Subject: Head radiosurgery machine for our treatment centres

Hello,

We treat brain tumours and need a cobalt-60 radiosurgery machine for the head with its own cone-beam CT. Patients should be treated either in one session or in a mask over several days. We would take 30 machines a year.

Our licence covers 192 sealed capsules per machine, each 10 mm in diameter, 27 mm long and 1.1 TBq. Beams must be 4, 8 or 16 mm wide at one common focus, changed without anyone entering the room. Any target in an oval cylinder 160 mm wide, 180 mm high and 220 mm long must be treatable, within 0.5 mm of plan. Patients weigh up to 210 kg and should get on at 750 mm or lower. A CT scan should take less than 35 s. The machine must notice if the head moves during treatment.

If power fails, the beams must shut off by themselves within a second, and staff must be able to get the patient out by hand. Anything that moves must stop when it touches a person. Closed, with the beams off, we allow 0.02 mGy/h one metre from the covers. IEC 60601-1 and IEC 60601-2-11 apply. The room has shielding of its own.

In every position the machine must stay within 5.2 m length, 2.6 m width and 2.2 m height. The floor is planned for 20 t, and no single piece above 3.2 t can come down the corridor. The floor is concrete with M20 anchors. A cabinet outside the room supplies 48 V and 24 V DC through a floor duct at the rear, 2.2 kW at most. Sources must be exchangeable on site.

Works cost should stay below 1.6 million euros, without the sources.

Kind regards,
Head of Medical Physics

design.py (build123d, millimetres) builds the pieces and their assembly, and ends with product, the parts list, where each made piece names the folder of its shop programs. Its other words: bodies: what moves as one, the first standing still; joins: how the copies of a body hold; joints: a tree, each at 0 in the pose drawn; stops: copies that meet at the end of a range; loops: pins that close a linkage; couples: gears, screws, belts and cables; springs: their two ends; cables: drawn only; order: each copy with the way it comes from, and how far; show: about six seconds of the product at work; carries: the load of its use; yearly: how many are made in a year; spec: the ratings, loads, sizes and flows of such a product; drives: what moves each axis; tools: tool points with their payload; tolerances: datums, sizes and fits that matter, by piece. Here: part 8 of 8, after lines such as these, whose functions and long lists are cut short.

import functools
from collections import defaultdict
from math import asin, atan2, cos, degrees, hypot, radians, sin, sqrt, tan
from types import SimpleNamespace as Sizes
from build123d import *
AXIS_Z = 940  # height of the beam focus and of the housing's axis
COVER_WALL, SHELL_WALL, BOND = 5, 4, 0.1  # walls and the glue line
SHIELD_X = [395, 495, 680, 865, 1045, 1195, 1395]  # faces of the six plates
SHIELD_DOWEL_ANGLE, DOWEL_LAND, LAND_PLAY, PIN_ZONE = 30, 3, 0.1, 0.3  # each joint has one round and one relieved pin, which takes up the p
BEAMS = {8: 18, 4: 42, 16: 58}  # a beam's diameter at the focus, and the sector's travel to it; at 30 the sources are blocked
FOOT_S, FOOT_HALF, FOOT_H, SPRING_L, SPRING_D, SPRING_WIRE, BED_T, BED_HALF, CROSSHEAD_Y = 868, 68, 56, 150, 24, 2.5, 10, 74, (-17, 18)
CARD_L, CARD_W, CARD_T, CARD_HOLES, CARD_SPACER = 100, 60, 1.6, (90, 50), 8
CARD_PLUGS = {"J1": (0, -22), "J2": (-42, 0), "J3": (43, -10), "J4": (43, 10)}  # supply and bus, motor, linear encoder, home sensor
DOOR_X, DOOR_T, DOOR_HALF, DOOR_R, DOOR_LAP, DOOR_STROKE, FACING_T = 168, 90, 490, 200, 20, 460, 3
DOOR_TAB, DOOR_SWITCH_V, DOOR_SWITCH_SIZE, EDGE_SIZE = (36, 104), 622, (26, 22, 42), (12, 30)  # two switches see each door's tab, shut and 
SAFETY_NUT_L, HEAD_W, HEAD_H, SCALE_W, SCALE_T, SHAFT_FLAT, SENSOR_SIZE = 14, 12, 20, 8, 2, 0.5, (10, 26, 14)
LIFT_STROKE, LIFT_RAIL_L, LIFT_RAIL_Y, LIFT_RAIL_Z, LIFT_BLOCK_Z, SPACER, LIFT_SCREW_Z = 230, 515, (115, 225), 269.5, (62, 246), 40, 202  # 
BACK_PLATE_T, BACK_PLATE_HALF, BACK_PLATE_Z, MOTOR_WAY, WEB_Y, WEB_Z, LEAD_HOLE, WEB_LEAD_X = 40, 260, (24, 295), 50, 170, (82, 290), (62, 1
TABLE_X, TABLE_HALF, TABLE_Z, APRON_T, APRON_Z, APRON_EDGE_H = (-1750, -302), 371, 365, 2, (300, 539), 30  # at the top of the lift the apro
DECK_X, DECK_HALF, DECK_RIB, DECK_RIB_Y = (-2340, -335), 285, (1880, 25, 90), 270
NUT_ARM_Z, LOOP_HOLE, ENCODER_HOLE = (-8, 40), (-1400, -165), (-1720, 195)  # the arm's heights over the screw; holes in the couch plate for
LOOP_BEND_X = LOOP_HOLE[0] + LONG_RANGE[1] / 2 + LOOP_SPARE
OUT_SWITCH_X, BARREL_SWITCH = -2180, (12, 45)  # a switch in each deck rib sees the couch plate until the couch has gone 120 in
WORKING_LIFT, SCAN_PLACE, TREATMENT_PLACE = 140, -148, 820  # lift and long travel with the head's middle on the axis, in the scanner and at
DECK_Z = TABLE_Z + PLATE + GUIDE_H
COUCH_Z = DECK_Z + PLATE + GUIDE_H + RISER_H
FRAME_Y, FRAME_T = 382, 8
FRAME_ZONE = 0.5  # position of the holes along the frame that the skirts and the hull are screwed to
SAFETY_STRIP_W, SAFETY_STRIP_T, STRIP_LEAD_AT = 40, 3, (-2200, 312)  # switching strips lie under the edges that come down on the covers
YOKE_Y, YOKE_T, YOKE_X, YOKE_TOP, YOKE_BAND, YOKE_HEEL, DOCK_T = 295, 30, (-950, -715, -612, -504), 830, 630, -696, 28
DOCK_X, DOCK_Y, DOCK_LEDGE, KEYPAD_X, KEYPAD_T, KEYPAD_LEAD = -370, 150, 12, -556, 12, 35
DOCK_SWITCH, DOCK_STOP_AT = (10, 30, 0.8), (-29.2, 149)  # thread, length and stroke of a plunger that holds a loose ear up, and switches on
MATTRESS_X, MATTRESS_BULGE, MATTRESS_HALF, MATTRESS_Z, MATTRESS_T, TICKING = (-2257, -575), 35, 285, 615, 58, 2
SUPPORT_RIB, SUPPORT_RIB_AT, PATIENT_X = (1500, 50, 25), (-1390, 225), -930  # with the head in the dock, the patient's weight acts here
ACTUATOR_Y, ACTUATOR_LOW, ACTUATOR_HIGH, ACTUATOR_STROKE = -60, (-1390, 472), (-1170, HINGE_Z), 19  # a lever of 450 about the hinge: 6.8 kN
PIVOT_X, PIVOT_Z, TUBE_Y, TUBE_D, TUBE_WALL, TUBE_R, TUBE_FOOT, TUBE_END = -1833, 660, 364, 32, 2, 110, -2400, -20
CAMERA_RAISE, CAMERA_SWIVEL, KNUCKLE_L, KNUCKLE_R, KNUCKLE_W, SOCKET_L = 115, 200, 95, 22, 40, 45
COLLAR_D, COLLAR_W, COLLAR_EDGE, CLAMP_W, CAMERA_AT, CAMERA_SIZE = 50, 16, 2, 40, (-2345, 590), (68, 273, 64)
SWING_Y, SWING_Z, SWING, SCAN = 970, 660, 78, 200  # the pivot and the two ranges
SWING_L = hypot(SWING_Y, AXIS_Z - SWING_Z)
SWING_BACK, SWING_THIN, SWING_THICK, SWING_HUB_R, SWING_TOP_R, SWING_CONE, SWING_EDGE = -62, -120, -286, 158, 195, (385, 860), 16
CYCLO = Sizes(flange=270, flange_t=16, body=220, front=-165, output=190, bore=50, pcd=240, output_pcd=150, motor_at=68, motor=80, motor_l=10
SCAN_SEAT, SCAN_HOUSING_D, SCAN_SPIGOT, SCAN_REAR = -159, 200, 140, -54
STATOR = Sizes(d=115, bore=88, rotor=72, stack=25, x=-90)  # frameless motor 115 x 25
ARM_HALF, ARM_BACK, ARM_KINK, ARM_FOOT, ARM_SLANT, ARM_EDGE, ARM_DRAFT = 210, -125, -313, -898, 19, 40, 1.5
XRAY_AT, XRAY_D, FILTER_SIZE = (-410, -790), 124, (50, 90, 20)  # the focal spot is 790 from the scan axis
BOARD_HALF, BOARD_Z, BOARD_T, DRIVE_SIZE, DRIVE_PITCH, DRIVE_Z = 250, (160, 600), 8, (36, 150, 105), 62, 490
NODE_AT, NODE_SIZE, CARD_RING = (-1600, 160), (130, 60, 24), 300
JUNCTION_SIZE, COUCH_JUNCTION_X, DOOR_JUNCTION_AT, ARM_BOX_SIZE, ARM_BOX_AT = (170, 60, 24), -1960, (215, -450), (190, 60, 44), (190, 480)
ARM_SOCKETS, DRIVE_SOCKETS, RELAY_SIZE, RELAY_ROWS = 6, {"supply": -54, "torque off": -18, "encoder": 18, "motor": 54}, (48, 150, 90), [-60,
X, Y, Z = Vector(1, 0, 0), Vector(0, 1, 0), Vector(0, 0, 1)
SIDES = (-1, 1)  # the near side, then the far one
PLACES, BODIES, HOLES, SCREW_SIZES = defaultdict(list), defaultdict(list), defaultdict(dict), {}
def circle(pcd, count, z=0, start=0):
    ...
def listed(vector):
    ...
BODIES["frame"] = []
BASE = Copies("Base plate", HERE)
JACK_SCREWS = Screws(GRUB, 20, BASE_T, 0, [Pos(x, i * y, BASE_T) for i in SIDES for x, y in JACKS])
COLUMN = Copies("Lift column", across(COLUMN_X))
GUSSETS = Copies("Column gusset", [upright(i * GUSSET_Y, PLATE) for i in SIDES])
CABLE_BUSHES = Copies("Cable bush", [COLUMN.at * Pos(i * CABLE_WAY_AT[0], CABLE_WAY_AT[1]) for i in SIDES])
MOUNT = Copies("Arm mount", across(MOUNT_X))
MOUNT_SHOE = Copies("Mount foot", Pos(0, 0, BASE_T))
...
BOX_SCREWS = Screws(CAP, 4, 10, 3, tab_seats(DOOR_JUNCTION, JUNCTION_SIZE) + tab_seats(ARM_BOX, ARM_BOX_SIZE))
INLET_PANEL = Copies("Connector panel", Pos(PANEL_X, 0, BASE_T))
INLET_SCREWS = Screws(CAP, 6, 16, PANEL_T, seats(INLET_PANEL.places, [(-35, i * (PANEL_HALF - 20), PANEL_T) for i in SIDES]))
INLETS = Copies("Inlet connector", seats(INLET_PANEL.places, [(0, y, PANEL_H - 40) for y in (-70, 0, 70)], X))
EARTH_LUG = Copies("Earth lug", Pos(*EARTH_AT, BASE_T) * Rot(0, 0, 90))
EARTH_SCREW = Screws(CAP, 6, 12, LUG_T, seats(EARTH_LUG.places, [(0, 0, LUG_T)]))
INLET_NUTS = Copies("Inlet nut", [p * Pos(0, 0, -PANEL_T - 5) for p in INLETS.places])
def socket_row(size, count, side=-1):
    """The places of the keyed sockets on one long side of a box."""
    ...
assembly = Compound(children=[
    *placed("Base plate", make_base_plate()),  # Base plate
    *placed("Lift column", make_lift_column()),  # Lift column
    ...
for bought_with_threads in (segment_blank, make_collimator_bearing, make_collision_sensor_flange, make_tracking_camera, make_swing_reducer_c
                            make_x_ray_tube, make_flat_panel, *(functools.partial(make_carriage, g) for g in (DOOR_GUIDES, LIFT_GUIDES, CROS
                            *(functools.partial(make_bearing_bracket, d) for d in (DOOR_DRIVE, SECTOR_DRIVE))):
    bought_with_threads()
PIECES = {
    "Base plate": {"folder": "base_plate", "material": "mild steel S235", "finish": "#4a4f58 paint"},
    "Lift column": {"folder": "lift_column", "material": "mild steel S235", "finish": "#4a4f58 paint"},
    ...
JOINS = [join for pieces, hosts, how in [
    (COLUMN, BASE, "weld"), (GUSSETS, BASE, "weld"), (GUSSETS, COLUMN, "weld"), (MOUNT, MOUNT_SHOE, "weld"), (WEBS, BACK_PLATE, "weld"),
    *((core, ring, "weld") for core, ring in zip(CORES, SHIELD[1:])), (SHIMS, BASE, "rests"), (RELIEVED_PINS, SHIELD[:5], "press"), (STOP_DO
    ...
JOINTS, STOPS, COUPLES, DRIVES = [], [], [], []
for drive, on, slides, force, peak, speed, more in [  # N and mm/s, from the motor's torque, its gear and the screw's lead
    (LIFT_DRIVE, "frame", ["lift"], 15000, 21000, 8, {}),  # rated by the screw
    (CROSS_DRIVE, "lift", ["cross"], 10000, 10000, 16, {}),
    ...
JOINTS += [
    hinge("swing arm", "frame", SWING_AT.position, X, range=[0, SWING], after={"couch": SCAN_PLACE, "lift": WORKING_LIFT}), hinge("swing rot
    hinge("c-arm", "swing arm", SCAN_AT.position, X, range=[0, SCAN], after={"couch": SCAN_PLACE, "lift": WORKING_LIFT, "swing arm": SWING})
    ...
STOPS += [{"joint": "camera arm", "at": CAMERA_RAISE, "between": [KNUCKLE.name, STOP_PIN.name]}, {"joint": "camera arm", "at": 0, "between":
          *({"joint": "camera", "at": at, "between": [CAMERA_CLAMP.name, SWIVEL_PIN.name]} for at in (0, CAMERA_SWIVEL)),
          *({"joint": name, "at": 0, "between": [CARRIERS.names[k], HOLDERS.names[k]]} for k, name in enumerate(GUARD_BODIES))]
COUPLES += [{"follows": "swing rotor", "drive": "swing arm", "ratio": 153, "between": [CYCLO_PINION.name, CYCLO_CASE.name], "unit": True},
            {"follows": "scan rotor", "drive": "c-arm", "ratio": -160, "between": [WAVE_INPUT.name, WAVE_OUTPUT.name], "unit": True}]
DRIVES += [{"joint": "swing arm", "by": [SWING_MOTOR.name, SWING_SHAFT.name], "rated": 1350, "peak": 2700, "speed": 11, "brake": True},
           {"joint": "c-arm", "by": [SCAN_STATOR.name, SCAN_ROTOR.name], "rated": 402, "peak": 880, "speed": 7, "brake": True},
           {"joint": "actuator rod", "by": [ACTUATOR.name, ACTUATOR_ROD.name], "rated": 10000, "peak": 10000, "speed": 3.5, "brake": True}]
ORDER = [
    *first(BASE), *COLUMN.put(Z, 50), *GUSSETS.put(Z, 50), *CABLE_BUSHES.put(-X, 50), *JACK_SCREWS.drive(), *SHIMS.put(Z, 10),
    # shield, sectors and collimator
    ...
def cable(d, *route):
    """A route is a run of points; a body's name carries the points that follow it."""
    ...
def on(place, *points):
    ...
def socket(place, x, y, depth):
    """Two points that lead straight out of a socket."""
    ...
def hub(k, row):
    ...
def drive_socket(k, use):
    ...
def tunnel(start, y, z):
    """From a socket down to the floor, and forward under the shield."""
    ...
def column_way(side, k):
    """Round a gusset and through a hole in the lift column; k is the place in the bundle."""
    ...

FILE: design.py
def under_table(k):
    """In a loop up to the lift, along its far side, and up through the deck."""
    y = 290 + 15 * k
    return [(-560, y, 100), "lift", (-640, y, 200), (-520, y, 300), (-600, y, 345), (-1100, y, 345), (-1700, y - 20, 345), (-1850, y - 130, 340), "cross", (-1930 - 20 * k, -60, 385), (-1930 - 20 * k, -80, DECK_Z + 10)]


def lift_bight():
    """In a bight beside the far web, which gives the lift's stroke."""
    x = WEB_LEAD_X - LIFT_STROKE / 2
    return [(-300, 275, 122), (x + 25, 268, 122), "lift", (x, 240, 145), (WEB_LEAD_X - 40, 232, LEAD_HOLE[1])]


def plug(box, size, count, k, side=-1):
    """Two points that lead straight out of a box's socket."""
    return on(box.at * socket_row(size, count, side)[k], (0, 0, 8), (0, 0, 20))


def to_arm_box(k):
    inward = plug(ARM_BOX, ARM_BOX_SIZE, ARM_SOCKETS, k)
    return [(290, 150, 60 + 7 * k), (inward[0].X + 10, 330, 66), *inward[::-1]]


def swing_way(k):
    """From the socket box, inside the front cover and through the swing joint's bore."""
    (u, v, _), outward = circle(20, ARM_SOCKETS)[k], plug(ARM_BOX, ARM_BOX_SIZE, ARM_SOCKETS, k, 1)
    return [*outward, (outward[0].X, 590, 90), (140 + 10 * k, 690, 260), *on(CABLE_HOLE, (u, v, -110), (u, v, -25), (u, v, 5)), (-15, SWING_Y + u, SWING_Z + v),
            (CYCLO.front + 40, SWING_Y + u, SWING_Z + v), "swing arm"]


def couch_loop(shift):
    """Along the deck, in a loop back under the couch plate, and up through it."""
    x, y = LOOP_HOLE[0], LOOP_HOLE[1] + shift
    return [(-1880, y + 15, 465), (-1700, y, 460), (-1450, y, 460), (LOOP_BEND_X, y, 462), (LOOP_BEND_X + 35, y, 493), (LOOP_BEND_X, y, 525), "couch", (x + 30, y, 527), (x, y, 555), (x - 30, y + 5, 578)]


def along_the_couch(side, k, lane):
    """From a socket of the couch's junction box, under a rib of the mattress support and along its outer side."""
    y = side * (265 + lane)
    return ["couch", *plug(COUCH_JUNCTION, JUNCTION_SIZE, 8, k), (-2040 - 2 * lane, side * 120, 572), (-2030 - 2 * lane, side * 190, 569), (-2015 - 2 * lane, side * 250, 569), (-1950, y, 572), (-1400, y, 572), (-800, y, 578)]


def to_keypad(side, shift):
    """Up the inside of the yoke and through the dock arm."""
    x, y, z = KEYPAD_X + shift, side * (YOKE_Y + YOKE_T - KEYPAD_LEAD), YOKE_TOP + DOCK_T / 2
    return [(-620 + 2 * shift, side * 288, 590), (-585 + 2 * shift, y, 680), (x, y, YOKE_TOP - 20), (x, y, YOKE_TOP + 4), (x, side * (YOKE_Y + 5), z), (x, side * (YOKE_Y + YOKE_T), z)]


def to_door_box(k):
    inward = plug(DOOR_JUNCTION, JUNCTION_SIZE, 8, k)
    return [(inward[1].X + 14, inward[1].Y, 85), *inward[::-1]]


def from_door_switch(k, side):
    return on(DOOR_SWITCHES.places[k], *[(side * (DOOR_SWITCH_SIZE[0] / 2 + out), 0, 25) for out in (0, 12)])


def up_the_arm(x):
    gap = SWING_FRAME_BACK + 7
    return on(SWING_AT, (x / 2, 10, CYCLO.front - 15), (x, 70, CYCLO.front - 45), (x, 220, -160), (x, 350, gap - 6), (x, 420, gap), (x, 660, gap), (x, SWING_L - 115, gap))


def scan_way(x):
    """Over the brake, inside the cap, and through the scan joint's guide tube."""
    return [*on(SCAN_AT, (x, -86, SWING_BACK - 10), (x, -78, SWING_BACK + 10), (x, -72, ROTOR_END + 9), (x, -35, ROTOR_END + 16), (x, -12, ROTOR_END + 10), (x, -3, ROTOR_END - 20), (x, 0, SCAN_SEAT + 30)), "c-arm"]


inlet = lambda k: on(INLETS.places[k], (0, 0, -22), (0, 0, -40))
contact = lambda k, pole, row: socket(CONTACTORS.places[k], 12 * pole, 24 * row, 90)
node = lambda k: plug(NODE, NODE_SIZE, 6, k)
relay = lambda column, row: socket(RELAY.at, 16 * column, RELAY_ROWS[row], RELAY_SIZE[2])
lead_in = lambda place: on(place, (0, 0, -16), (0, 0, -SHELL_WALL), (0, 0, BOND))
apron_lead = lambda side, x: [(x, side * y, z) for y, z in ((325, 390), (360, 400), (TABLE_HALF - 2, 425), (TABLE_HALF - 2, APRON_Z[1] - APRON_EDGE_H))]
out_switch = lambda side, shift: [(OUT_SWITCH_X + shift, side * y, z) for y, z in ((240, 405), (DECK_RIB_Y, DECK_Z - 5), (DECK_RIB_Y, OUT_SWITCHES.at.position.Z))]
deck_strip = lambda y: on(DECK_SAFETY.at, *[(SAFETY_STRIP_W / 2 + out, y, SAFETY_STRIP_T / 2 - drop) for out, drop in ((0, 0), (15, 1), (120, 14))])
cover_strip = lambda y: on(COVER_SAFETY.at, *[(SAFETY_STRIP_W / 2 + out, y, SAFETY_STRIP_T / 2 - drop) for out, drop in ((0, 0), (12, 2), (30, 30), (30, 320))])
card = lambda k, plug: on(CARDS.places[k], (*CARD_PLUGS[plug], CARD_T + 7), (*CARD_PLUGS[plug], CARD_T + 17))
motor_end = lambda drive, k=0: on(drive.motor.places[k], *[(0, 0, -drive.s.wall / 2 - drive.s.gear_l - drive.s.motor_l - drive.s.encoder_l - out) for out in (10, 0)])
head_end = lambda drive, k=0: on(drive.head.places[k], (HEAD_W / 2, HEAD_H / 2, 32), (HEAD_W / 2, HEAD_H / 2, 20))

CABLES = [
    *(run for k, pole in enumerate(SIDES) for run in (
        cable(12, *inlet(k), (1575, 30 * k - 160, 165), *contact(0, pole, -1)[::-1]), cable(10, *contact(0, pole, 1), (1545 + 14 * k, 12 * pole - 160, 274), *contact(1, pole, 1)[::-1]),
        cable(10, *contact(1, pole, -1), (1545, 60 * k - 95, 226 - 20 * k), *hub(6 * k, -1)[::-1]))),
    *(cable(4, *relay(-1, k), (1560 + 10 * k, 150, 205), (1565 + 10 * k, -110, 240), *contact(k, 0, 0)[::-1]) for k in range(2)),
    *(cable(4, *relay(k % 3 - 1, 5 - k // 3), (1570 + 5 * k, 200, 385), (1575 + 5 * k, DRIVE_PITCH * (k - 3) + 15, 450), *drive_socket(k, "torque off")[::-1]) for k in range(7)),
    cable(5, *hub(4, -1), (1520, 100, 190), (1545, 200, 200), *relay(0, 0)[::-1]), cable(5, *inlet(1), (1570, 120, 160), (1550, 225, 200), *relay(1, 0)[::-1]),
    cable(4, CRASH_SENSOR.at.position, *((x, 0, AXIS_Z) for x in SHIELD_X[4:]), (1410, 8, AXIS_Z - 20), (1404, 70, 771), (1404, 110, 675), (1440, 215, 600), (1510, 245, 420), (1550, 250, 330), *relay(1, 3)[::-1]),
    cable(7, *tunnel(relay(1, 1), -45, 50), (330, -90, 55), (200, -200, 60), (125, -330, 60), (125, -430, 55), *plug(DOOR_JUNCTION, JUNCTION_SIZE, 1, 0, 1)[::-1]),
    *(cable(4, *from_door_switch(k, -1), *((x, y, AXIS_Z + 601) for x, y in ((378, DOOR_SWITCHES.places[k].position.Y - 70), (380 + 6 * k, -60), (380 + 6 * k, -400), (380 + 6 * k, -745))),
            *((380 + 6 * k, y, z) for y, z in ((-792, 1490), (-795, AXIS_Z), (-785, 400), (-740, 270), (-630, 165))), (305, -545 + 20 * k, 130), *to_door_box(k)) for k in range(2)),
    cable(4, *from_door_switch(2, 1), (378, -110, 290), (383, -200, 200), (370, -330, 168), (300, -455, 155), *to_door_box(3)),
    cable(4, *from_door_switch(3, 1), (374, -630, 310), (374, -660, 250), (370, -620, 180), (300, -500, 140), *to_door_box(2)),
    *(cable(4, DOOR_BODIES[k], *((DOOR_X + EDGE_SIZE[1] / 2, side * 7, AXIS_Z - DOOR_HALF - out) for out in (0, 15)), (200, side * 60, 390), "frame", *loop, (262, -350, 130), *to_door_box(6 + k))
      for k, (side, loop) in enumerate([(1, [(210, 250, 260), (210, 180, 140), (215, -100, 125)]), (-1, [(215, -250, 260)])])),
    cable(4, DOOR_BODIES[0], *on(LAP_EDGE.at, *[(7, -DOOR_HALF - out, EDGE_SIZE[1] / 2) for out in (0, 110)]), (320, -22, 315), (260, -10, 315), (200, 7, 400), (DOOR_X + 22, 7, 435), (DOOR_X + 22, 7, AXIS_Z - DOOR_HALF)),
    cable(4, *tunnel(relay(-1, 2), -15, 50), *column_way(-1, 4), *cover_strip(-305)[::-1]),
    cable(4, *cover_strip(-340), (-270, -340, 130), (-560, -305, 100), "lift", (-640, -305, 200), (-520, -305, 300), (-600, -305, 345), (-700, -305, 355), *apron_lead(-1, -730)),
    cable(4, "lift", *apron_lead(-1, -760)[::-1], (-760, 0, 390), *apron_lead(1, -760)),
    cable(5, *tunnel(relay(0, 2), 0, 70), *column_way(1, 5), *under_table(4)[:-2], (-2080, 220, 395), *out_switch(1, 2.5)),
    cable(4, "cross", *out_switch(1, -2.5)[::-1], (OUT_SWITCH_X, 0, 405), *out_switch(-1, 0)),
    cable(6, *tunnel(relay(0, 1), 30, 50), *column_way(1, 4), *under_table(3)[:-2], (-2060, -20, 395), *deck_strip(-20)[::-1]),
    cable(6, "cross", *deck_strip(-100), (-2040, -105, 408), (-1990, -110, DECK_Z + 10), *couch_loop(-7), (-1600, -150, 574), (-1820, -60, 580), *plug(COUCH_JUNCTION, JUNCTION_SIZE, 1, 0, 1)[::-1]),
    *(cable(3, *along_the_couch(side, 7 - 7 * k, 0), *to_keypad(side, -1.7)) for k, side in enumerate(SIDES)),
    *(cable(3, *along_the_couch(side, 6 - 5 * k, 5), (-605, side * 280, 588), (-560, side * 284, 690), (-525, side * 262, 795), (-470, side * 200, 820), (-400, side * 160, 818),
            *on(DOCK_SWITCHES.places[k], (0, 0, -DOCK_SWITCH[1] - 10), (0, 0, -DOCK_SWITCH[1]))) for k, side in enumerate(SIDES)),
    *(cable(3, "couch", *plug(COUCH_JUNCTION, JUNCTION_SIZE, 8, 5 - 3 * k), (-2060, side * 100, 572), (-2068, side * 200, 569), (-2080, side * 260, 569), (-2150, side * 290, 574),
            *((STRIP_LEAD_AT[0] + dx, side * y, z) for dx, y, z in ((12, 304, 572), (0, STRIP_LEAD_AT[1], 558), (0, STRIP_LEAD_AT[1], COUCH_Z)))) for k, side in enumerate(SIDES)),
    cable(3, "couch", *plug(COUCH_JUNCTION, JUNCTION_SIZE, 8, 4), (-2080, -60, 575), (-2125, -182, 571), (-2250, -186, 571), (-2305, -195, 572), (-2340, -200, 548), (-2365, -200, 543.4), (-2381, -200, 543.4)),
    {**cable(3.5, *inlet(0), (1590, -55, 75), *on(EARTH_LUG.at, (45, 0, 6), (28, 0, 2.8), (18, 0, 2.8))), "finish": "green plastic"},
    cable(7, *inlet(1), (1540, -15, 170), *hub(1, -1)[::-1]), cable(6, *inlet(2), (1540, 30, 170), *hub(2, -1)[::-1]),
    *(cable(8, *hub(k + 2, 1), (1530, 10 * k + DRIVE_PITCH * (k - 3) / 2, 330), (1560, DRIVE_PITCH * (k - 3), 405), *drive_socket(k, "supply")[::-1]) for k in range(7)),
    cable(8, *tunnel(drive_socket(0, "motor"), 15, 90), (300, 150, 110), (280, 370, 190), *motor_end(DOOR_DRIVE, 1)),
    cable(8, *tunnel(drive_socket(1, "motor"), -75, 70), (340, -130, 120), (372, -500, 172), (380, -620, 190), (385, -755, 280), (385, -810, AXIS_Z), (385, -802, 1470), (372, -740, 1580), (340, -480, 1650), *motor_end(DOOR_DRIVE, 0)),
    cable(8, *tunnel(drive_socket(2, "motor"), -60, 50), *column_way(-1, 2), (-560, -320, 100), "lift", (-640, -320, 200), (-520, -320, 300), (-600, -320, 340), (-950, -340, 330), (-1060, -345, 325), (-1072.5, -345, 325)),
    cable(5, *tunnel(drive_socket(2, "encoder"), -45, 70), *column_way(1, 2), *under_table(2)[:5], (-900, 320, 345), "cross", (-1020, 250, 345), *head_end(CROSS_DRIVE)),
    cable(8, *tunnel(drive_socket(3, "motor"), -30, 50), *column_way(-1, 0), (-260, -280, 90), (-305, -190, 62), (-320, -90, 60), (-328, -30, 72), (-328, 0, 61.5)),
    cable(5, *tunnel(drive_socket(3, "encoder"), -15, 70), *column_way(1, 3), *lift_bight(), *((WEB_LEAD_X, y, LEAD_HOLE[1]) for y in (200, 140)), *((x, *LEAD_HOLE) for x in (-260, -215, -175)), (-120, 64, 195),
          *on(LIFT_DRIVE.head.at, (HEAD_W / 2, HEAD_H / 2, -12), (HEAD_W / 2, HEAD_H / 2, 0))),
    cable(8, *tunnel(drive_socket(4, "motor"), 0, 50), *column_way(1, 0), *under_table(0), (-2030, -40, 490), (-2260, 20, 490), (-2328, 70, 490), (-2328, 82.5, 490)),
    cable(8, *tunnel(hub(5, -1), 15, 50), *column_way(1, 1), *under_table(1), *couch_loop(7), (-1560, -90, 575), (-1650, 30, 577), *node(0)[::-1]),
    cable(4, "couch", *node(1), (-1660, 85, 585), (-1710, 120, 578), (ENCODER_HOLE[0], 175, 578), (*ENCODER_HOLE, 568), (*ENCODER_HOLE, 520), (-1725, 165, 475), *head_end(LONG_DRIVE)),
    cable(5, "couch", *node(2), (-1560, 50, 580), (-1390, 0, 584), (-1345, -12, 574), (-1332, -12, 545), "actuator", *on(ACTUATOR.at, (45, 0, 100), (22, 0, 110))),
    *(cable(3, "couch", *node(3 + k), (-1450, 60 + 15 * k, 580), (-1130, 30 + 60 * k, 580), (-1050, side * 150, 571), (-1000, side * 205, 569), (-940, side * 255, 569), (-800, side * 277, 578),
            *to_keypad(side, 1.7)) for k, side in enumerate(SIDES)),
    cable(4, "couch", *node(5), (-1505, 110, 574), (-1490, 190, 569), (-1520, 255, 569), (-1600, 280, 574), (-1790, 288, 580), (PIVOT_X, 305, 635), "camera arm", (PIVOT_X - 34, 325, PIVOT_Z), (PIVOT_X - 36, TUBE_Y - 13, PIVOT_Z), TUBE_START,
          (TUBE_FOOT + TUBE_R, TUBE_Y, PIVOT_Z), (TUBE_FOOT + 32, TUBE_Y - 32, PIVOT_Z), (TUBE_FOOT, TUBE_Y - TUBE_R, PIVOT_Z), (TUBE_FOOT, TUBE_END, PIVOT_Z), (TUBE_FOOT, TUBE_END - 14, PIVOT_Z),
          "camera", (CAMERA_AT[0] - 25, -75, PIVOT_Z), (CAMERA_AT[0], -95, PIVOT_Z - 24), (CAMERA_AT[0], -95, CAMERA_AT[1] + CAMERA_SIZE[2] / 2)),
    cable(8, *tunnel(drive_socket(5, "motor"), 30, 70), *to_arm_box(0)),
    cable(8, *swing_way(0), *on(SWING_AT, (10, 0, CYCLO.front - 25), (22, -12, -225), (0, CYCLO.motor / 2 - CYCLO.motor_at, -245))),
    cable(7, *tunnel(drive_socket(6, "motor"), 45, 50), *to_arm_box(1)),
    cable(7, *swing_way(1), *up_the_arm(0), *on(SCAN_AT, (0, -88, SWING_FRAME_BACK + 7), (0, -78, SCAN_REAR - 8), (0, -STATOR.d / 2 + 3, SCAN_REAR - 6))),
    cable(6, *tunnel(hub(7, -1), 60, 70), *to_arm_box(2)),
    cable(6, *swing_way(2), *up_the_arm(-12), *scan_way(-6), *on(ARM_AT, (SPINE_X + 20, -4, 6), (SPINE_X + 8, -4, 22), (SPINE_X + 6, -4, 45), (SPINE_X + 10, -4, 92), (SPINE_X + 32, -4, 135),
                                                                                         (SPINE_X + 26, -4, 200), (SPINE_X, -4, 211), (SPINE_X - 12, -4, 211))),
    cable(7, *tunnel(hub(8, -1), 75, 50), *to_arm_box(3)),
    cable(7, *swing_way(3), *up_the_arm(12), *scan_way(6), *on(ARM_AT, (SPINE_X + 20, 4, -6), (SPINE_X + 8, 4, -22), (SPINE_X + 6, 4, -45), (SPINE_X + 10, 4, -92), (SPINE_X + 32, 4, -135),
                                                                                       (SPINE_X + 25, 4, -300), (-270, 4, -600), (XRAY_AT[0] + 60, 4, XRAY_AT[1] + 60), (XRAY_AT[0] + 44, 4, XRAY_AT[1] + 44))),
    cable(4, *tunnel(relay(1, 2), 60, 50), *to_arm_box(4)),
    cable(4, *swing_way(4)[:-3], (0, SWING_Y - 10, SWING_Z - 50), *on(PARK_SWITCH.at, (0, 20, BARREL_SWITCH[1] + 22), (0, 0, BARREL_SWITCH[1] + 12), (0, 0, BARREL_SWITCH[1]))),
    cable(4, *tunnel(relay(0, 3), 45, 70), *to_arm_box(5)),
    cable(4, *swing_way(5), *up_the_arm(-24)[:-1], *on(SWING_LEADS[0], (-25, 0, -90)), *lead_in(SWING_LEADS[0])),
    cable(3, "swing arm", *lead_in(SWING_LEADS[0])[::-1], *on(SWING_AT, (-70, 800, SWING_FRAME_BACK + 5), (0, 800, SWING_FRAME_BACK - 10), (70, 800, SWING_FRAME_BACK + 5)), *lead_in(SWING_LEADS[1])),
    cable(3, "swing arm", *lead_in(SWING_LEADS[1])[::-1], *on(SWING_AT, (80, 825, SWING_FRAME_BACK + 7), (24, SWING_L - 125, SWING_FRAME_BACK + 7)), *scan_way(13),
          *on(ARM_AT, (SPINE_X + 20, 10, -6), (SPINE_X + 8, 10, -22), (SPINE_X + 6, 10, -45), (SPINE_X + 10, 10, -92), (SPINE_X + 32, 14, -135), (SPINE_X + 25, 30, -300), (-290, 70, -560),
              (-310, 120, -595), (-300, 160, -595)), *lead_in(ARM_AT * ARM_LEADS[2])),
    *(cable(3, "c-arm", *lead_in(ARM_AT * low)[::-1], *on(ARM_AT, (ARM_BACK - 28, side * 180, 150)), *lead_in(ARM_AT * high)) for side, low, high in zip(SIDES, ARM_LEADS, HOOD_LEADS)),
]
for k, (place, outlet) in enumerate(zip(SECTOR_DRIVE.places, [(10, -1), (0, 1), (1, 1), (3, -1), (9, 1), (10, 1), (11, 1), (11, -1)])):
    turn, x = 180 + 45 * ((k - 4) if k else 4), 1600 + 9 * abs(k - 4)  # round the ring of drives, from its lowest point
    ring = [(x, -CARD_RING * sin(radians(a)), AXIS_Z + CARD_RING * cos(radians(a))) for a in range(180, turn, 22 if turn >= 180 else -22) if abs(turn - a) > 10]
    CABLES += [cable(7, *hub(*outlet), (1540, hub(*outlet)[0].Y, 300), (x + 30, 9 * (4 - k), 480), *ring, *card(k, "J1")[::-1]),
               cable(5, *card(k, "J2"), *on(place, (0, -76, -40), (0, -54, -173), (0, -31, -198), (0, -21, -198))),
               cable(3, *card(k, "J3"), *on(place, (55, -66, 100), (81, -40, 100)), SECTOR_BODIES[k], *on(place, (74, -16, 70)), *head_end(SECTOR_DRIVE, k)),
               cable(3, *card(k, "J4"), *on(place, (-55, -66, 80), (-81, -40, 70), (-74, -19, 55)), *on(SENSORS.places[k], (0, SENSOR_SIZE[1] / 2 + 8, 7), (0, SENSOR_SIZE[1] / 2, 7)))]


# ======== Tolerances
def within(copy, zone, places, z):
    """Holes of a piece, each met at this height over a place, whose axes lie within a zone of this diameter."""
    return [{"at": listed((copy.at.inverse() * place * Pos(0, 0, z)).position), "position": zone} for place in places]


def shield_pin_holes(k):
    """The holes in a plate of the shield for the pins of the joints behind it and before it."""
    return [hole for joint, z in ((k, 15), (k - 1, 45)) if 0 <= joint < 5 for hole in within(SHIELD[k], PIN_ZONE, [SHIELD_DOWELS.places[joint], RELIEVED_PINS.places[joint]], z)]


TOLERANCES = {piece: {"features": holes} for piece, holes in {
    **{name: shield_pin_holes(k) for k, name in enumerate(SHIELD_NAMES)},
    SKIRT_FRAMES.piece: within(SKIRT_FRAMES, FRAME_ZONE, SKIRT_SCREWS.share(0, 2).places, -2 * COVER_WALL) + within(SKIRT_FRAMES, FRAME_ZONE, HULL_SCREWS.share(0, 2).places, -HULL_SCREWS.grip - FRAME_T / 2),
    **{panel.piece: within(panel, FRAME_ZONE, SKIRT_SCREWS.share(k, 2).places, 1 - COVER_WALL) for k, panel in enumerate(SKIRTS)},
}.items()}
# Each pair is aligned and screwed tight in a trial fit, and its dowel holes, or the lock rod's, are reamed through the first piece into the second
TOLERANCES["together"] = [[guide.piece, mate.piece] for guide, mate in ((MOUNT_SHOE, BASE), (BACK_PLATE, LIFT_DRIVE.housing), (COUCH, LONG_DRIVE.housing), (SHIELD[4], FACEPLATE))]

DOORS_AT = lambda travel: dict.fromkeys(DOOR_BODIES, travel)

product = {
    "name": "Cobalt-60 radiosurgery machine with cone-beam CT",
    "yearly": 30,
    "pieces": PIECES,
    "bodies": dict(BODIES),
    "joins": JOINS,
    "joints": JOINTS,
    "stops": STOPS,
    "loops": [{"between": ["actuator rod", "mattress"], "at": listed(HIGH_PIN), "axis": listed(Y)}],
    "couples": COUPLES,
    "springs": [{"copy": name, "from": [SECTOR_BODIES[k // 2], listed(place.position)], "to": ["frame", listed((place * Pos(0, 0, SPRING_L)).position)]}
                for k, (name, place) in enumerate(zip(SPRINGS.names, SPRINGS.places))],
    "drives": DRIVES,
    "tools": [{"on": SUPPORT.name, "at": [PATIENT_X, 0, MATTRESS_Z + MATTRESS_T + 100], "payload_kg": 210}],
    "cables": CABLES,
    "order": ORDER,
    "tolerances": TOLERANCES,
    "show": [
        {"move": {"lift": WORKING_LIFT, "couch": SCAN_PLACE, "camera arm": CAMERA_RAISE, "actuator rod": ACTUATOR_STROKE / 2}, "seconds": 0.8},
        {"move": {"swing arm": SWING, "camera": CAMERA_SWIVEL - 5}, "seconds": 0.9},
        {"move": {"c-arm": SCAN}, "seconds": 1.2},
        {"move": {"c-arm": 0}, "seconds": 0.7},
        {"move": {"swing arm": 0, **DOORS_AT(DOOR_STROKE)}, "seconds": 0.9},
        {"move": {"couch": TREATMENT_PLACE}, "seconds": 1.2},
        {"move": {"cross": 20, "lift": WORKING_LIFT + 15, **{name: list(BEAMS.values())[k % 3] for k, name in enumerate(SECTOR_BODIES)}}, "seconds": 0.7},
    ],
    "carries": [{"on": [SUPPORT.name], "newtons": 2060}],
    "spec": {"size": [4460, None, None], "grams": 20_000_000, "volts": 48, "watts": 2200},
}
